**Bare hexacopter frame, 290 mm class**

**Who needs it**
- A regional education authority buys by yearly tender for its technical colleges. Students build and race six-rotor drones, flying by an onboard camera.
- The colleges already hold motors, electronics and batteries, and students do the repairs.

**Targets**
- 3,000 frames a year, at a tender price of 60 euros or less
- Opposite motors 290 mm apart, within 5 mm
- Frame 180 g; complete drone up to 1,200 g
- Fits a 350 x 320 x 75 mm case without propellers
- 127 mm propellers, with at least 3 mm between tips after all assembly slack
- Forward camera view at least 80° wide, clear of propellers
- 20 mm of ground clearance
- Crash damage at one motor repaired in 10 minutes with one hex key, leaving boards and battery in place

**Loads, without lasting bend**
- 5 N of thrust at each motor
- 50 N upward at any one motor in a tip-over
- 330 N in total in a level landing
- Outdoor use on wet grass

**Must accept**
- Motor bases with M2 screws 12 and 16 mm apart, or M3 at 16 and 19 mm; shaft clip 6 mm across
- Six speed controllers
- Boards on a 30.5 mm square of M3 screws, stacked 25 mm high
- Board camera: 32 mm square, 20 g, M12 lens holder with two M2 ears 20 mm apart
- Battery 35 mm wide, on 16 mm straps
- Strapped-on recording camera (100 g) and video transmitter (50 g, 25 mm wide)

**Maker**
- A sheet-metal and light-machining shop. It cannot work carbon laminate, and one person assembles at a bench with hand tools.

# The design

Positions are in mm: x across, y toward the tail, origin midway between the middle motors, z up from the floor.

**1. What bends the frame**

Six motors give 6 × 5 = 30 N, about 2.5 times the weight of a 1,200 g drone. Flying is mild; crashes set the sizes. A 330 N landing is 330 / (1.2 × 9.81) = 28 g. Shared by four legs, it is 82.5 N each. The tip-over puts 50 N at the end of the longest arm.

**2. Open the front for the camera**

In a regular hexagon the front motors stand 145 mm apart. From a lens level with them, the view between 127 mm propellers is 2 × (90° − asin(63.5/72.5)) = 58°, which is too narrow. I move them out to (±102, −126.5), which gives 103°. The middle pair stays at (±145, 0) and the rear pair goes to (±69, 110). The closest neighbours are then 133.6 mm apart, with 6.6 mm between tips.

**3. Six loose arms between two plates**

A one-piece frame has fewer screws, but one bent arm scraps it. Arms bolted to a single plate can be swapped, but that plate alone would take the bending at every root. So each root is clamped between a bottom plate and a clamp plate, and a tail runs on 11 to 15 mm behind the screws. In the tip-over the middle arm's tail presses with about 50 × 104.5 / 15 = 350 N.

- The root screws lie outside the deck's edge, so a key reaches them from above. Nuts fixed in the bottom plate need no second tool.
- Each arm is symmetrical, so one part serves left and right.
- Root holes are 3.1 mm. At the front, with screws 8 mm apart, the arm can turn 0.1/8 rad, or 0.7°. With neighbouring arms turned toward each other, 4.9 mm remains between tips if the screws are a full 3 mm thick.
- The case takes the rigid frame, so nothing folds.

**4. A metal strong enough at the root**

Carbon laminate would be lighter and would spring back, but the shop cannot work it. At 3 mm thick, the middle arm has 13.05 mm of width left beside its root holes: 50 × 104.5 / (13.05 × 3²/6) = 267 MPa. 6061-T6 yields near 275 MPa, which leaves nothing for stress at slot corners. 7075-T6 yields at about 500 MPa, so every sheet piece is made of it.

**5. Take weight from the arms where the moment is small**

Arms 2.5 mm thick would raise the root stress by (3/2.5)², to 385 MPa. I keep 3 mm and cut two channels 2.2 mm deep into the underside, leaving a 0.8 mm floor. They narrow toward the root and stop before it. At the middle arm's third inner slot the stress is then about 270 MPa, level with the root. The channels save about 21 g over six arms.

The motor pad is 28 mm across. Cross slots take the M2 patterns, diagonal slots the M3 patterns, and a 6.5 mm hole clears the shaft clip. Slots along the arm take ties for the speed controllers.

**6. Legs inboard of the motors**

Four 25 mm spacers stand under the front and rear arms, 30 mm in from the motors. The rear root then sees 82.5 × 69 / 19.5 = 292 MPa in the landing. Under the motor the lever would be 99 mm and the stress 419 MPa. Soft feet add 2 mm.

**7. A nose that carries the front posts alone**

The clamp plate stops behind the nose, so the front posts stand on the bottom plate only. I estimate a 410 MPa peak there in the landing. At 1 mm thick it would be 410 × 1.2² = 590 MPa, past yield, so this plate is 1.2 mm. The other plates are 1 mm.

**8. Room for boards, battery and cameras**

- Four 34 mm posts rise from the bottom plate and two 30 mm posts from the clamp plate, which lies 4 mm higher at its top face. The gap under the deck is 30 mm, or 28 mm below the tip of the centre screw.
- Boards stand on nylon spacers, because the plates conduct. Their screws sit in slots in the clamp plate, over 9 mm access holes in the bottom plate.
- The battery goes on the deck, between strap slots 37.4 mm apart inside.
- The board camera's plate stands across the nose in tab slots. Between its tabs it is 34.1 mm high against 34 mm posts, so tightening the post screws grips it without brackets.
- A 62 mm wide front plate takes the recording camera and a narrower rear plate the transmitter, with a hole for its aerial. Each shares two post screws and has one more on the centre line.
- Controller wires run inward along the arms and pass between levels through the plates' round holes and windows. A cut edge that chafes through a wire could short the battery and start a fire, so braided sleeving for every wire that passes a plate must be packed with each frame; it isn't in the model yet.

**9. Processes that suit the price**

- **Five flat plates:** laser-cut, which costs less than routing so many openings. At 3,000 of each, press tools are hard to repay. Nut seats are reamed afterwards.
- **Arms and camera plate:** drilled and routed. The arms need a cutter for their channels, and the camera plate's height is a fit.
- **Finish:** all sheet pieces are anodised black.
- **Feet:** injection moulded in TPE, 12,000 a year.
- **Bought:** M3 hexagon spacers in 6061-T6, M3 button screws with locking patches, stainless clinch nuts, and braided sleeving for the wires. One 2 mm key fits every screw.

**Assembly**

1. Press twelve nuts into the bottom plate and screw on the four long posts.
2. Screw the two short posts to the clamp plate.
3. Lay one front arm on the bottom plate, lower the clamp plate over the side posts, and run in that arm's screws.
4. Slide in the other arms one by one, each with its two screws. Tighten all twelve.
5. Fit legs and feet, then stand the camera plate in its slots.
6. Press two nuts into the deck and fix the front and rear plates by their centre screws.
7. Lower the deck and put in its six screws.

To fit boards, take out those six screws and lift the deck off. Slide sleeving over each wire before it goes through a plate, and tie it so that it stays at the edge. To change an arm, take out its two root screws and slide it outward.

**Check against the brief**

- **Price:** not costed; quotes must confirm the 60 euros before release. Laser-cut plates, shared left and right arms and catalogue spacers serve it.
- **Bench assembly:** hand tools do all but the fourteen nuts. Their pressing force is to be worked out; if a hand press can't give it, the shop must fit them first.
- **Motor spacing:** met, 290 and 292 mm.
- **Frame mass, 180 g:** missed. Arms 85, plates 86, posts, legs and feet 14, screws and nuts 23: about 208 g, plus the sleeving. This is the price of metal instead of carbon. Ask the buyer whether it may stand, sleeving included, within the 1,200 g of the complete drone; if not, at least 28 g must come out of the arms and plates, and their strength be worked out again. The model doesn't have these lighter pieces.
- **Case:** met with the battery and strapped-on devices off, 318 x 285 x 65 mm. Only 13 mm is left above the deck, so ask the buyer whether these may be packed separately.
- **Propeller gap:** not assured. Full 3 mm screws leave about 4.6 mm: 4.9 mm with the arms turned, less the play of the motor screws in their slots. But M3 threads may measure 2.87 mm, which leaves about 2 mm of the 3 mm needed. The root holes must be reamed to 3.0 mm instead of 3.1 mm.
- **View:** met, 103°, if the lens front stands at least 6 mm ahead of its plate and so clears the posts.
- **Ground clearance:** met, 23 mm under the root screws' tips.
- **Repair:** one key frees the two root screws and, on four of the arms, the leg. The controllers' ties must open by hand. The motor's own screws may need another tool, and the 10 minutes are to be tested. M3 bases can have button screws for the same key; for M2 bases, whose screws take a smaller one, ask the buyer whether a second key is allowed.
- **Thrust:** met, 27 MPa at the middle root. I estimate that this arm rises 0.9 mm. With a 30 g motor it then rings near 67 Hz, which the rotor passes at about 4,000 rpm. Vibration is to be tested.
- **50 N tip-over:** 267 MPa at the root, with estimated peaks of 330 MPa at a slot corner and 350 MPa in the plates. Below yield by a factor of about 1.4; to be tested.
- **330 N landing:** 292 MPa at the rear roots and an estimated 410 MPa in the nose; to be tested. The nose probably yields near 400 N, which a fully loaded drone reaches in a flat drop of about 6 cm onto a rigid floor. Beyond that the plates stay bent; ask the buyer whether this will do, or the nose must be thicker.
- **Wet grass:** anodised sheet and plated screws; corrosion around the stainless nuts is to be tested.
- **Motors, boards, battery:** met. The pad's slots take both screw patterns, a 25 mm stack with its spacers goes under 28 mm, and a 35 mm battery between slots 37.4 mm apart.
- **Recording camera, transmitter:** not shown. Ask the buyer for the camera's size. The 25 mm transmitter covers its slots, 18.2 mm apart inside, so its strap must go round the plate's 28 mm tail; to be tried.
- **Controllers and board camera:** to be tested with the colleges' own. A front arm has about 37 mm of clear length between leg screw and clamp plate, and the camera has 7.8 mm behind its plate before the centre nut.

design.py (build123d, millimetres) builds the pieces and their assembly, and ends with product, the parts list, where each made piece names the folder of its shop programs. Its other words: bodies: what moves as one, the first standing still; joins: how the copies of a body hold; joints: a tree, each at 0 in the pose drawn; order: each copy with the way it comes from, and how far; carries: the load of its use; yearly: how many are made in a year; spec: the ratings, loads, sizes and flows of such a product.

FILE: design.py
"""X runs across the frame and y toward the tail; the origin lies on the floor, midway between the middle motors.
Outlines and cut-outs are listed for the +x half and mirrored."""

import math
from collections import namedtuple

from build123d import *


WHEELBASE = 290
SHEET = "aluminium 7075-T6"
FOOT_RUBBER = "TPE"

# Sheets
ARM_T = 3
PLATE_T = 1
BOTTOM_T = 1.2
TIP_R = 0.8  # least outside corner
NOOK_R = 1.5  # least inside corner of an outline
CUT_R = 1  # least corner of a window

# Standard fasteners: ISO 7380 M3 screws, and self-clinching M3 nuts in the bottom plate and the deck
THREAD, PITCH = 3, 0.5
SCREW_HOLE = 3.2
LONG_SCREW_L, POST_SCREW_L, CENTRE_SCREW_L = 8, 6, 4
HEAD_D, HEAD_H, HEAD_RIM, HEAD_TOP_D = 5.7, 1.65, 0.25, 2.6
KEY_AF, KEY_DEPTH = 2, 1.1
NUT_D, NUT_H, NUT_SHANK_D, NUT_SHANK_L = 6.3, 1.5, 4.2, 0.9

# Posts and legs are standard M3 hexagon spacers, tapped at both ends and faced to length within 0.05
POST_AF = 5
POST_CHAMFER = 0.3  # takes the corners off the hexagon's ends
MOUTH = 0.3  # lead-in of each bore
TAP_DRILL = THREAD - PITCH
THREAD_DEPTH, DRILL_DEPTH, DRILL_POINT = 8, 10, 118
SHORT_POST_L = 30
LONG_POST_L = SHORT_POST_L + PLATE_T + ARM_T
LEG_L = 25

# Feet
FOOT_D, FOOT_H, FOOT_EDGE_R, FOOT_DRAFT = 5, 2, 0.8, 3
STEM_D, STEM_L, STEM_TIP_D = 2.4, 4.5, 1.9
BARB_D, BARB_L, BARB_LAND, BARB_COUNT = 3.1, 1.5, 0.3, 2  # squeezed into the leg's lower thread

# Levels above the floor
ARM_Z = FOOT_H + LEG_L
BOTTOM_Z = ARM_Z - BOTTOM_T
CLAMP_Z = ARM_Z + ARM_T
CLAMP_TOP = CLAMP_Z + PLATE_T
DECK_Z = ARM_Z + LONG_POST_L
DECK_TOP = DECK_Z + PLATE_T
ACCESSORY_TOP = DECK_TOP + PLATE_T

# Arms: the motor's centre, the arm's angle from +x, and sizes inward from the motor.
# The forked tail runs on behind the root screws and levers between the lower plates
Arm = namedtuple("Arm", "motor angle reach tail screw_pitch outer_slot row_start row_pitch row_count channel_end")
FRONT_ARM = Arm((102, -126.5), -25.5, 74.5, 11, 8, 18.5, 43, 19, 2, 54)
MIDDLE_ARM = Arm((WHEELBASE / 2, 0), 22.5, 104.5, 15, 10, 18.5, 40.5, 17, 4, 84)
REAR_ARM = Arm((69, 110), 69, 99, 12, 12, 21, 41.5, 18.5, 3, 72)
ARMS = (FRONT_ARM, MIDDLE_ARM, REAR_ARM)
LEGGED_ARMS = (FRONT_ARM, REAR_ARM)
PAD_D = 28
ROOT_W, NECK_W, FLARE_R = 19, 21, 150
FORK_D, PRONG_R = 12, 1
ROOT_HOLE = 3.1  # close on the screws, which set the arm's angle within 0.75 degrees
ARM_SLOT_L, ARM_SLOT_W, ARM_SLOT_R = 9.8, 4.7, 1.8
LEG_FROM_MOTOR = 30
CLIP_HOLE = 6.5  # clears the clip on the motor's shaft
SMALL_MOTOR_SLOT, SMALL_MOTOR_SPAN = 2.2, 16  # standard 1806 motor base: M2, 12 x 16
LARGE_MOTOR_SPANS = (16, 19)  # standard 2204 motor base: M3, 16 x 19

# Two channels under each arm take off weight where the moment is small; pad, edges, slot walls and root keep
# their full thickness. The middle arm, the weakest, rises 0.9 mm under 5 N of thrust and rings at 67 Hz with its motor;
# a knock of 50 N gives 270 MPa, and 330 at a slot's corner
CHANNEL_DEPTH, CHANNEL_R = 2.2, 1.4
CHANNEL_Y, CHANNEL_W, CHANNEL_TIP_W = 6.2, 5.6, 3  # across the arm
CHANNEL_START, CHANNEL_KNEE = 11, 40  # inward from the motor

# Posts and centre screws: x, y
FRONT_POST, SIDE_POST, REAR_POST = (13, -126), (29.5, -45), (15, 15)
FRONT_CENTRE_SCREW, REAR_CENTRE_SCREW = (0, -110.5), (0, -4)

# Outlines and windows are rows of x, y and corner radius. Round holes are rows of x, y and diameter.
# Slots are rows of x, y, length, width, angle and, unless the ends are round, corner radius.

# The lobes that both lower plates have over the arm roots
LOBES = [
    (35, -104.6, TIP_R), (43.8, -87.2, TIP_R), (35.5, -75.5, NOOK_R),
    (42.8, -52.7, NOOK_R), (56.6, -46.9, TIP_R), (49.7, -29.3, TIP_R), (37.8, -26, 9),
    (44.3, 18.7, TIP_R), (26.3, 26, TIP_R), (18, 18, NOOK_R), (0, 20.5, 30),
]

# Cut-outs that the deck and the bottom plate share
RIB_X, RIB_Y, RIB_PITCH, RIB_COUNT = 10, -109, 9.3, 4
RIBS = [(RIB_X, RIB_Y + k * RIB_PITCH, 10, 3.4, 45, 1.2) for k in range(RIB_COUNT)]
WIDE_RIBS = [(8.6, y, 11.5, 5.5, 32, 1.8) for y in (-70, -57)]
STRAP_X, STRAP_W = 19.8, 2.2
SPINE_SLOT = (0, -94.3, 17.5, 2, 90)
OVAL = (9, -32.2, 21.5, 7.2, 90)
SHARED_CUTS = [*RIBS, *WIDE_RIBS, SPINE_SLOT, OVAL, (STRAP_X, -88, 25, STRAP_W, 90)]

# Board stack
BOARD_Y, BOARD_PATTERN = -14, 30.5  # standard flight controller and power board: M3 on a 30.5 mm square
BOARD_SLOT_L, BOARD_SLOT_ANGLE = 16, 39
BOARD_CORNERS = {way: (BOARD_PATTERN / 2, BOARD_Y + way * BOARD_PATTERN / 2) for way in (-1, 1)}

# Camera plate. The post screws spring the deck and the bottom plate over its two lands, which grip it.
CAMERA_Y, CAMERA_W = -122, 37
LAND_GRIP, SHOULDER_GAP = 0.05, 0.2  # each land stands proud of the posts' ends, each outer shoulder short of them
TAB_X, TAB_W, TAB_L, TAB_LEAD = 11, 6, 0.9, 0.2
TAB_PLAY = 0.15
DOG_BONE_L, DOG_BONE_W = 2.4, 1.2  # clears a tab's corners at each end of its slot
RELIEF_W, RELIEF_DEPTH = 2, 1.5  # beside each tab
# Standard M12 lens holder of a 32 mm board camera: its two M2 ears, 20 apart, lie on the plate, one above the other,
# so that a driver reaches them between the front posts and the board stays ahead of the centre nut
LENS_HOLE, HOLDER_SPAN, HOLDER_HOLE = 15, 20, 2.2

# Bottom plate
NOSE_ROOT_R = 3
NOSE = [(0, -138, 20), (16.5, -131.5, 12), (25, -101, NOSE_ROOT_R)]
TAIL_RIB_W, TAIL_RIB_ANGLE = 3, -33
TAIL_RIBS = [  # their ends lie under the clamp plate
    (x, y, length, TAIL_RIB_W, TAIL_RIB_ANGLE)
    for x, y, length in ((19, -20, 13.5), (19, -12.3, 13.5), (21.5, -6.5, 7.5), (24, -0.8, 5.5), (23, 6.3, 5.5))
]
BOTTOM_STRAP = (24, -61, 14, STRAP_W, 90)
BOTTOM_WIRE_HOLES = [(0, 11.5, 7), (21, -36.5, 5)]
BOTTOM_WINDOW = (0, -8, 22, 16, 90, 4)  # lightens the plate under the boards
BOARD_ACCESS = 9  # under each corner of the board stack, for a spacer's screw or nut and its driver

# Clamp plate
CLAMP_FRONT = [(0, -93, 0), (9.5, -93, 10)]
CLAMP_STRAPS = [(27.7, y, 19.5, 2, 90) for y in (-63, -26.2, 0.7)]
SIDE_POST_CLEARANCE = 7
CLAMP_WIRE_HOLES = [(21, -85.3, 9.5), (18.8, -42.3, 9.5), (0, -29, 13), (6, 6, SCREW_HOLE)]
CLAMP_WINDOWS = [
    [(4.3, -64, CUT_R), (12.3, -78, CUT_R), (15.5, -76, CUT_R), (15.5, -53.5, CUT_R), (12.5, -50.8, CUT_R)],
    [(13.3, -13, 2), (23.7, -20.5, 2), (23.7, -5, 2)],
]
CLAMP_CENTRE_WINDOWS = [  # their middles lie under the deck
    [(0, -87, 0), (10, -87, NOOK_R), (0, -68, NOOK_R)],
    [(0, -56, NOOK_R), (11, -42.5, NOOK_R), (0, -42.5, 0)],
]

# Deck
DECK_OUTLINE = [
    (0, -130.5, 0), (17.5, -130.5, 4),  # the nose lies under the front plate
    (24, -101, 60), (27.7, -77, 2), (26, -72.5, 3), (26, -55.5, NOOK_R),
    (33.3, -49, TIP_R), (33.3, -36, TIP_R), (26.3, -28, 3), (19.3, 21.5, TIP_R), (0, 26, 30),
]
DECK_STRAPS = [(STRAP_X, y, 20, STRAP_W, 90) for y in (-52.8, -22)]
DECK_HOLES = [(0, -48.3, 6.3), (0, -15.3, 6.3), (0, 15, 10)]  # the last lightens the tail under the rear plate

# Accessory plates
ARROW = [(0, -7.2, CUT_R), (7.5, 6.6, CUT_R), (0, 2.3, CUT_R)]
TIE_W = 2.6
FRONT_OUTLINE = [(0, -161, 0), (31, -161, 2), (31, -129, 2), (26, -128.5, 3), (0, -102.3, 6)]
FRONT_TIES = [(14, -156.5, 18, TIE_W, 0), (14, -132, 18, TIE_W, 0), (27.5, -144.8, 17.5, TIE_W, 90)]
FRONT_HOLES = [(13, -147, 9), (20.7, -138.3, SCREW_HOLE), (20.7, -151.3, SCREW_HOLE)]
FRONT_ARROWS_Y = (-144, -122)
REAR_OUTLINE = [(0, -8.5, 0), (19.3, -8.5, 10), (19.3, 20, 6), (14, 25.5, NOOK_R), (14, 53.5, 3), (0, 53.5, 0)]
REAR_TIES = [(10.4, y, 23, TIE_W, 90) for y in (7, 39.3)]
DECK_TAIL_SLOT = REAR_TIES[0]  # a strap passes both plates
AERIAL_HOLE = (0, 46, 10)
REAR_ARROWS_Y = (7, 21, 35)

# Ratings
FRAME_GRAMS = 180
THRUST_N = 5  # one 2204 motor with a 5 inch propeller on three cells
CLIMB_N = 6 * THRUST_N  # 2.5 times the weight of the heaviest build, 1,200 g
KNOCK_N = 50  # on one pad, in a tip-over
LANDING_N = 330  # on the four legs together


def both(*points):
    """Each point and its mirror image; a point on the centre line counts once."""
    return [(side * x, y) for x, y in points for side in ((1, -1) if x else (1,))]


def arm_place(arm, side, z=0):
    x, y = arm.motor
    return Location((side * x, y, z), (0, 0, arm.angle if side > 0 else 180 - arm.angle))


def on_arm(arm, inward, across=0):
    """Where a point of the +x arm lies in the frame."""
    point = (arm_place(arm, 1) * Pos(-inward, across)).position
    return point.X, point.Y


ROOT_PAIRS = [[on_arm(arm, arm.reach, way * arm.screw_pitch / 2) for way in (-1, 1)] for arm in ARMS]
ROOT_SCREWS = [(side * x, y) for pair in ROOT_PAIRS for side in (1, -1) for x, y in pair]
LEGS = both(*[on_arm(arm, LEG_FROM_MOTOR) for arm in LEGGED_ARMS])
LONG_POSTS = both(FRONT_POST, SIDE_POST)
SHORT_POSTS = both(REAR_POST)
CENTRE_SCREWS = [FRONT_CENTRE_SCREW, REAR_CENTRE_SCREW]


def rounded_polygon(corners):
    with BuildSketch(mode=Mode.PRIVATE) as shape:
        Polygon(*[(x, y) for x, y, _ in corners], align=None)
        for x, y, radius in corners:
            if radius:
                fillet(shape.vertices().sort_by_distance((x, y, 0))[0], radius)
    return shape.sketch


def symmetric(half):
    """A whole outline from its +x half, which starts and ends on the centre line."""
    corners = half + [(-x, y, radius) for x, y, radius in reversed(half[1:-1])]
    return rounded_polygon([(x, y, radius) for x, y, radius in corners if x or radius])


def cut_outs(slots=(), holes=(), windows=()):
    """Slots, round holes and windows of the +x half, with their mirror images."""
    with BuildSketch(mode=Mode.PRIVATE) as cuts:
        for x, y, length, width, angle, *corner in slots:
            with Locations((x, y)):
                if corner:
                    RectangleRounded(length, width, corner[0], rotation=angle)
                else:
                    SlotOverall(length, width, rotation=angle)
        for x, y, diameter in holes:
            with Locations((x, y)):
                Circle(diameter / 2)
        for window in windows:
            add(rounded_polygon(window))
        mirror(about=Plane.YZ)
    return cuts.sketch


def tab_slots():
    """Two dog-bone slots for the camera plate's tabs."""
    length = TAB_W + TAB_PLAY
    with BuildSketch(mode=Mode.PRIVATE) as slots:
        with Locations(both((TAB_X, CAMERA_Y))):
            Rectangle(length - DOG_BONE_W, PLATE_T + TAB_PLAY)
            with GridLocations(length - DOG_BONE_W, 0, 2, 1):
                SlotOverall(DOG_BONE_L, DOG_BONE_W, rotation=90)
    return slots.sketch


def channels(arm):
    """Parallel as far as the knee, then narrowing toward the root; they end between two slots."""
    stations = [(CHANNEL_START, CHANNEL_W), (CHANNEL_KNEE, CHANNEL_W), (arm.channel_end, CHANNEL_TIP_W)]
    inner, outer = ([(-inward, CHANNEL_Y + way * width / 2) for inward, width in stations] for way in (-1, 1))
    with BuildSketch(mode=Mode.PRIVATE) as pair:
        Polygon(*outer, *reversed(inner), align=None)
        fillet(pair.vertices(), CHANNEL_R)
        mirror(about=Plane.XZ)
    return pair.sketch


def make_arm(arm):
    root = -(arm.reach + arm.tail)
    with BuildPart() as part:
        with BuildSketch() as outline:
            Polygon((root, -ROOT_W / 2), (0, -NECK_W / 2), (0, NECK_W / 2), (root, ROOT_W / 2), align=None)
            Circle(PAD_D / 2)
            fillet(outline.vertices().filter_by_position(Axis.X, -PAD_D / 2, -1), FLARE_R)
            with Locations((root, 0)):
                Circle(FORK_D / 2, mode=Mode.SUBTRACT)
            fillet(outline.vertices().group_by(Axis.X)[0], PRONG_R)
        extrude(amount=ARM_T)
        with BuildSketch():
            Circle(CLIP_HOLE / 2)
            for angle in (0, 90):
                SlotCenterToCenter(SMALL_MOTOR_SPAN, SMALL_MOTOR_SLOT, rotation=angle)
            near, far = LARGE_MOTOR_SPANS
            with PolarLocations((near + far) / 4, 4, start_angle=45):
                SlotCenterToCenter((far - near) / 2, SCREW_HOLE)
            row = [arm.row_start + k * arm.row_pitch for k in range(arm.row_count)]
            with Locations([(-inward, 0) for inward in (arm.outer_slot, *row)]):
                RectangleRounded(ARM_SLOT_L, ARM_SLOT_W, ARM_SLOT_R)
        extrude(amount=ARM_T, mode=Mode.SUBTRACT)
        extrude(channels(arm), amount=CHANNEL_DEPTH, dir=(0, 0, 1), mode=Mode.SUBTRACT)
        with Locations((-LEG_FROM_MOTOR, 0)):
            Hole(SCREW_HOLE / 2)
        with Locations((-arm.reach, arm.screw_pitch / 2), (-arm.reach, -arm.screw_pitch / 2)):
            Hole(ROOT_HOLE / 2)
    return part.part


def make_front_arm():
    return make_arm(FRONT_ARM)


def make_middle_arm():
    return make_arm(MIDDLE_ARM)


def make_rear_arm():
    return make_arm(REAR_ARM)


def make_bottom_plate():
    access = [(x, y, BOARD_ACCESS) for x, y in BOARD_CORNERS.values()]
    with BuildPart() as part:
        extrude(symmetric(NOSE + LOBES), amount=BOTTOM_T)
        cuts = cut_outs([*SHARED_CUTS, *TAIL_RIBS, BOTTOM_STRAP, BOTTOM_WINDOW], BOTTOM_WIRE_HOLES + access)
        extrude(cuts, amount=BOTTOM_T, dir=(0, 0, 1), mode=Mode.SUBTRACT)
        extrude(tab_slots(), amount=BOTTOM_T, mode=Mode.SUBTRACT)
        with Locations(ROOT_SCREWS):
            Hole(NUT_SHANK_D / 2)
        with Locations(LONG_POSTS):
            Hole(SCREW_HOLE / 2)
        with Locations(SHORT_POSTS):  # lets a key reach the screws under the clamp plate
            Hole(SCREW_HOLE / 2)
    return part.part


def make_clamp_plate():
    board_slots = [(x, y, BOARD_SLOT_L, SCREW_HOLE, way * BOARD_SLOT_ANGLE) for way, (x, y) in BOARD_CORNERS.items()]
    with BuildPart() as part:
        extrude(symmetric(CLAMP_FRONT + LOBES), amount=PLATE_T)
        cuts = cut_outs(CLAMP_STRAPS + board_slots, [*CLAMP_WIRE_HOLES, (*SIDE_POST, SIDE_POST_CLEARANCE)], CLAMP_WINDOWS)
        extrude(cuts, amount=PLATE_T, dir=(0, 0, 1), mode=Mode.SUBTRACT)
        for window in CLAMP_CENTRE_WINDOWS:
            extrude(symmetric(window), amount=PLATE_T, mode=Mode.SUBTRACT)
        with Locations(ROOT_SCREWS + SHORT_POSTS):
            Hole(SCREW_HOLE / 2)
    return part.part


def make_deck():
    with BuildPart() as part:
        extrude(symmetric(DECK_OUTLINE), amount=PLATE_T)
        cuts = cut_outs([*SHARED_CUTS, *DECK_STRAPS, DECK_TAIL_SLOT], DECK_HOLES)
        extrude(cuts, amount=PLATE_T, dir=(0, 0, 1), mode=Mode.SUBTRACT)
        extrude(tab_slots(), amount=PLATE_T, mode=Mode.SUBTRACT)
        with Locations(LONG_POSTS + SHORT_POSTS):
            Hole(SCREW_HOLE / 2)
        with Locations(CENTRE_SCREWS):
            Hole(NUT_SHANK_D / 2)
    return part.part


def make_accessory_plate(outline, ties, holes, arrows_y, screws):
    with BuildPart() as part:
        extrude(symmetric(outline), amount=PLATE_T)
        extrude(cut_outs(ties, holes), amount=PLATE_T, dir=(0, 0, 1), mode=Mode.SUBTRACT)
        with BuildSketch():
            with Locations([(0, y) for y in arrows_y]):
                add(symmetric(ARROW))
        extrude(amount=PLATE_T, mode=Mode.SUBTRACT)
        with Locations(both(*screws)):
            Hole(SCREW_HOLE / 2)
    return part.part


def make_front_plate():
    return make_accessory_plate(FRONT_OUTLINE, FRONT_TIES, FRONT_HOLES, FRONT_ARROWS_Y, (FRONT_POST, FRONT_CENTRE_SCREW))


def make_rear_plate():
    return make_accessory_plate(REAR_OUTLINE, REAR_TIES, [AERIAL_HOLE], REAR_ARROWS_Y, (REAR_POST, REAR_CENTRE_SCREW))


def make_camera_plate():
    """Stands across the nose, with two tabs in the bottom plate and two in the deck."""
    with BuildPart() as part:
        with BuildSketch() as outline:
            RectangleRounded(CAMERA_W, LONG_POST_L - 2 * SHOULDER_GAP, TIP_R)
            Rectangle(2 * TAB_X, LONG_POST_L + 2 * LAND_GRIP)
            with GridLocations(2 * TAB_X, 0, 2, 1):
                Rectangle(TAB_W, LONG_POST_L + 2 * TAB_L)
            tab_ends = outline.vertices().group_by(Axis.Y)
            chamfer(tab_ends[0] + tab_ends[-1], TAB_LEAD)
            with GridLocations(2 * TAB_X, LONG_POST_L, 2, 2):
                with GridLocations(TAB_W + RELIEF_W, 0, 2, 1):
                    SlotOverall(2 * RELIEF_DEPTH, RELIEF_W, rotation=90, mode=Mode.SUBTRACT)
        extrude(amount=PLATE_T)
        Hole(LENS_HOLE / 2)
        with GridLocations(0, HOLDER_SPAN, 1, 2):
            Hole(HOLDER_HOLE / 2)
    return part.part


def make_spacer(length):
    corner_r = POST_AF / math.sqrt(3)
    point = DRILL_DEPTH + TAP_DRILL / 2 / math.tan(math.radians(DRILL_POINT / 2))
    bore = [
        (0, 0), (THREAD / 2 + MOUTH, 0), (THREAD / 2, MOUTH), (THREAD / 2, THREAD_DEPTH),
        (TAP_DRILL / 2, THREAD_DEPTH), (TAP_DRILL / 2, DRILL_DEPTH), (0, point),
    ]
    edge = corner_r - POST_CHAMFER
    with BuildPart() as part:
        with BuildSketch():
            RegularPolygon(corner_r, 6)
        extrude(amount=length)
        for end, way in ((0, 1), (length, -1)):
            with BuildSketch(Plane.XZ):
                Polygon((edge, end), (edge + 1, end), (edge + 1, end + way), align=None)
                Polygon(*[(r, end + way * depth) for r, depth in bore], align=None)
            revolve(axis=Axis.Z, mode=Mode.SUBTRACT)
    return part.part


def make_long_post():
    return make_spacer(LONG_POST_L)


def make_short_post():
    return make_spacer(SHORT_POST_L)


def make_leg():
    return make_spacer(LEG_L)


def make_foot():
    """A soft pad below z = 0, with its barbed stem above."""
    sole = FOOT_D / 2 - FOOT_H * math.tan(math.radians(FOOT_DRAFT))
    stem, barb = STEM_D / 2, BARB_D / 2
    section = [(0, -FOOT_H, 0), (sole, -FOOT_H, FOOT_EDGE_R), (FOOT_D / 2, 0, 0), (stem, 0, 0)]
    for k in range(BARB_COUNT, 0, -1):
        z = STEM_L - k * BARB_L
        section += [(stem, z, 0), (barb, z + barb - stem, 0), (barb, z + barb - stem + BARB_LAND, 0)]
    with BuildPart() as part:
        with BuildSketch(Plane.XZ):
            add(rounded_polygon(section + [(STEM_TIP_D / 2, STEM_L, 0), (0, STEM_L, 0)]))
        revolve(axis=Axis.Z)
    return part.part


def make_button_screw(length):
    with BuildPart() as part:
        with BuildSketch(Plane.XZ):
            with BuildLine():
                rim, crown = (HEAD_D / 2, HEAD_RIM), (HEAD_TOP_D / 2, HEAD_H)
                Polyline(crown, (0, HEAD_H), (0, -length), (TAP_DRILL / 2, -length), (THREAD / 2, PITCH / 2 - length), (THREAD / 2, 0), (HEAD_D / 2, 0), rim)
                RadiusArc(crown, rim, HEAD_D / 2)
            make_face()
        revolve(axis=Axis.Z)
        with BuildSketch(Plane.XY.offset(HEAD_H)):
            RegularPolygon(KEY_AF / 2, 6, major_radius=False)
        extrude(amount=-KEY_DEPTH, mode=Mode.SUBTRACT)
    return part.part


def make_clinch_nut():
    """Its body stands on z = 0 and its shank points down."""
    with BuildPart() as part:
        Cylinder(NUT_D / 2, NUT_H, align=(Align.CENTER, Align.CENTER, Align.MIN))
        Cylinder(NUT_SHANK_D / 2, NUT_SHANK_L, align=(Align.CENTER, Align.CENTER, Align.MAX))
        Hole(THREAD / 2)
    return part.part


def upright(points, z):
    return [Location((x, y, z)) for x, y in points]


def inverted(points, z):
    return [Location((x, y, z), (180, 0, 0)) for x, y in points]


if __name__ == "__main__":
    front_arm, middle_arm, rear_arm = make_front_arm(), make_middle_arm(), make_rear_arm()
    long_post, short_post, leg, foot = make_long_post(), make_short_post(), make_leg(), make_foot()
    long_screw, post_screw = make_button_screw(LONG_SCREW_L), make_button_screw(POST_SCREW_L)
    centre_screw, clinch_nut = make_button_screw(CENTRE_SCREW_L), make_clinch_nut()
    deck_screws = upright(both(FRONT_POST, REAR_POST), ACCESSORY_TOP) + upright(both(SIDE_POST), DECK_TOP)
    assembly = Compound(children=[
        Location((0, 0, BOTTOM_Z)) * make_bottom_plate(),  # Bottom plate-1
        *[arm_place(FRONT_ARM, side, ARM_Z) * front_arm for side in (1, -1)],  # Front arm
        *[arm_place(MIDDLE_ARM, side, ARM_Z) * middle_arm for side in (1, -1)],  # Middle arm
        *[arm_place(REAR_ARM, side, ARM_Z) * rear_arm for side in (1, -1)],  # Rear arm
        Location((0, 0, CLAMP_Z)) * make_clamp_plate(),  # Clamp plate-1
        Location((0, 0, DECK_Z)) * make_deck(),  # Deck-1
        Location((0, 0, DECK_TOP)) * make_front_plate(),  # Front plate-1
        Location((0, 0, DECK_TOP)) * make_rear_plate(),  # Rear plate-1
        Location((0, CAMERA_Y + PLATE_T / 2, ARM_Z + LONG_POST_L / 2), (90, 0, 0)) * make_camera_plate(),  # Camera plate-1
        *[place * long_post for place in upright(LONG_POSTS, ARM_Z)],  # Long post
        *[place * short_post for place in upright(SHORT_POSTS, CLAMP_TOP)],  # Short post
        *[place * leg for place in upright(LEGS, FOOT_H)],  # Leg
        *[place * foot for place in upright(LEGS, FOOT_H)],  # Foot
        *[place * long_screw for place in upright(ROOT_SCREWS, CLAMP_TOP)],  # Root screw
        *[place * clinch_nut for place in inverted(ROOT_SCREWS, BOTTOM_Z)],  # Root nut
        *[place * long_screw for place in upright(LEGS, CLAMP_Z)],  # Leg screw
        *[place * post_screw for place in inverted(LONG_POSTS, BOTTOM_Z) + inverted(SHORT_POSTS, CLAMP_Z)],  # Post screw
        *[place * long_screw for place in deck_screws],  # Deck screw
        *[place * centre_screw for place in upright(CENTRE_SCREWS, ACCESSORY_TOP)],  # Centre screw
        *[place * clinch_nut for place in inverted(CENTRE_SCREWS, DECK_Z)],  # Centre nut
    ])


def copies(name, last, first=1):
    return [f"{name}-{k}" for k in range(first, last + 1)]


def put(names, way, travel):
    return {"put": names, "from": way, "travel": travel}


def sheet_piece(folder):
    return {"folder": folder, "material": SHEET, "finish": "#2f2f31 anodised aluminium"}


def red_spacer(length):
    threads = [
        {"male": False, "d": THREAD, "pitch": PITCH, "from": [0, 0, end], "to": [0, 0, end + way * THREAD_DEPTH]}
        for end, way in ((0, 1), (length, -1))
    ]
    return {
        "bought": f"hexagon spacer M{THREAD} x {length}, {POST_AF} AF, female both ends",
        "material": "aluminium 6061-T6", "finish": "#b3121f anodised aluminium", "threads": threads,
    }


def button_screw(length):
    # Bought with a locking patch on the thread (DIN 267-28) against the rotors' vibration
    return {"bought": f"ISO7380 M{THREAD}x{length}", "material": "steel", "finish": "#8c826a nickel"}


ABOVE, BELOW = [0, 0, 1], [0, 0, -1]
ARM_NAMES = ("Front arm", "Middle arm", "Rear arm")
ARM_COPIES = [copy for name in ARM_NAMES for copy in copies(name, 2)]
PADS = [[x, y, CLAMP_Z] for x, y in both(*[arm.motor for arm in ARMS])]
OUTWARD = [[x, y, 0] for x, y in both(*[(math.cos(math.radians(arm.angle)), math.sin(math.radians(arm.angle))) for arm in ARMS])]


def screw_root(k):
    return put(copies("Root screw", 2 * k + 2, first=2 * k + 1), ABOVE, 45)


# The frame is sold bare: it has no joint, drive, cable or board of its own. The buyer's six rotors stand on PADS.
product = {
    "name": "Carbon hexacopter frame",
    "yearly": 3000,
    "pieces": {
        "Bottom plate": sheet_piece("bottom_plate"),
        "Front arm": sheet_piece("front_arm"),
        "Middle arm": sheet_piece("middle_arm"),
        "Rear arm": sheet_piece("rear_arm"),
        "Clamp plate": sheet_piece("clamp_plate"),
        "Deck": sheet_piece("deck"),
        "Front plate": sheet_piece("front_plate"),
        "Rear plate": sheet_piece("rear_plate"),
        "Camera plate": sheet_piece("camera_plate"),
        "Long post": red_spacer(LONG_POST_L),
        "Short post": red_spacer(SHORT_POST_L),
        "Leg": red_spacer(LEG_L),
        "Foot": {"folder": "foot", "material": FOOT_RUBBER, "finish": "#e6dfcb plastic"},
        **{name: button_screw(LONG_SCREW_L) for name in ("Root screw", "Leg screw", "Deck screw")},
        "Post screw": button_screw(POST_SCREW_L),
        "Centre screw": button_screw(CENTRE_SCREW_L),
        # Hardened stainless nuts (type SP), which clinch into sheet of up to 90 HRB
        **{name: {"bought": f"CLINCH M{THREAD}", "finish": "stainless steel"} for name in ("Root nut", "Centre nut")},
    },
    "bodies": {"frame": ["Bottom plate-1"]},
    "joins": [
        *[[foot, leg, "press"] for foot, leg in zip(copies("Foot", 4), copies("Leg", 4))],
        *[[nut, "Bottom plate-1", "press"] for nut in copies("Root nut", 12)],
        *[[nut, "Deck-1", "press"] for nut in copies("Centre nut", 2)],
    ],
    "joints": [],
    "order": [
        {"put": ["Bottom plate-1"]},
        put(copies("Root nut", 12), BELOW, 10),
        put(copies("Long post", 4), ABOVE, 10),
        put(copies("Post screw", 4), BELOW, 15),
        {"group": "clamp", "steps": [
            {"put": ["Clamp plate-1"]},
            put(copies("Short post", 2), ABOVE, 10),
            put(copies("Post screw", 6, first=5), BELOW, 15),
        ]},
        # One arm at a time is held until its two screws are snug. The first keeps the plates apart, the others slide
        # into the gap on their broken edges, and all twelve screws are tightened once the last arm is in.
        put(ARM_COPIES[:1], ABOVE, 40),
        put(["@clamp"], ABOVE, 40),
        screw_root(0),
        *[step for k in range(1, len(ARM_COPIES)) for step in (put([ARM_COPIES[k]], OUTWARD[k], 30), screw_root(k))],
        put(copies("Leg", 4), BELOW, 10),
        put(copies("Leg screw", 4), ABOVE, 15),
        put(copies("Foot", 4), BELOW, 10),
        put(["Camera plate-1"], ABOVE, 40),
        {"group": "top", "steps": [
            {"put": ["Deck-1"]},
            put(copies("Centre nut", 2), BELOW, 10),
            put(["Front plate-1", "Rear plate-1"], ABOVE, 10),
            put(copies("Centre screw", 2), ABOVE, 15),
        ]},
        put(["@top"], ABOVE, 15),
        put(copies("Deck screw", 6), ABOVE, 15),
    ],
    "carries": [{"on": ["Deck-1"], "newtons": CLIMB_N}],  # the whole flying mass is put on the deck
    "spec": {
        "grams": FRAME_GRAMS,
        "size": [WHEELBASE + PAD_D, None, None],
        "loads": [
            *[{"on": arm, "newtons": force, "way": ABOVE, "at": pad} for force in (THRUST_N, KNOCK_N) for arm, pad in zip(ARM_COPIES, PADS)],
            *[{"on": leg, "newtons": LANDING_N / len(LEGS), "way": ABOVE, "at": [x, y, FOOT_H]} for leg, (x, y) in zip(copies("Leg", 4), LEGS)],
        ],
    },
}
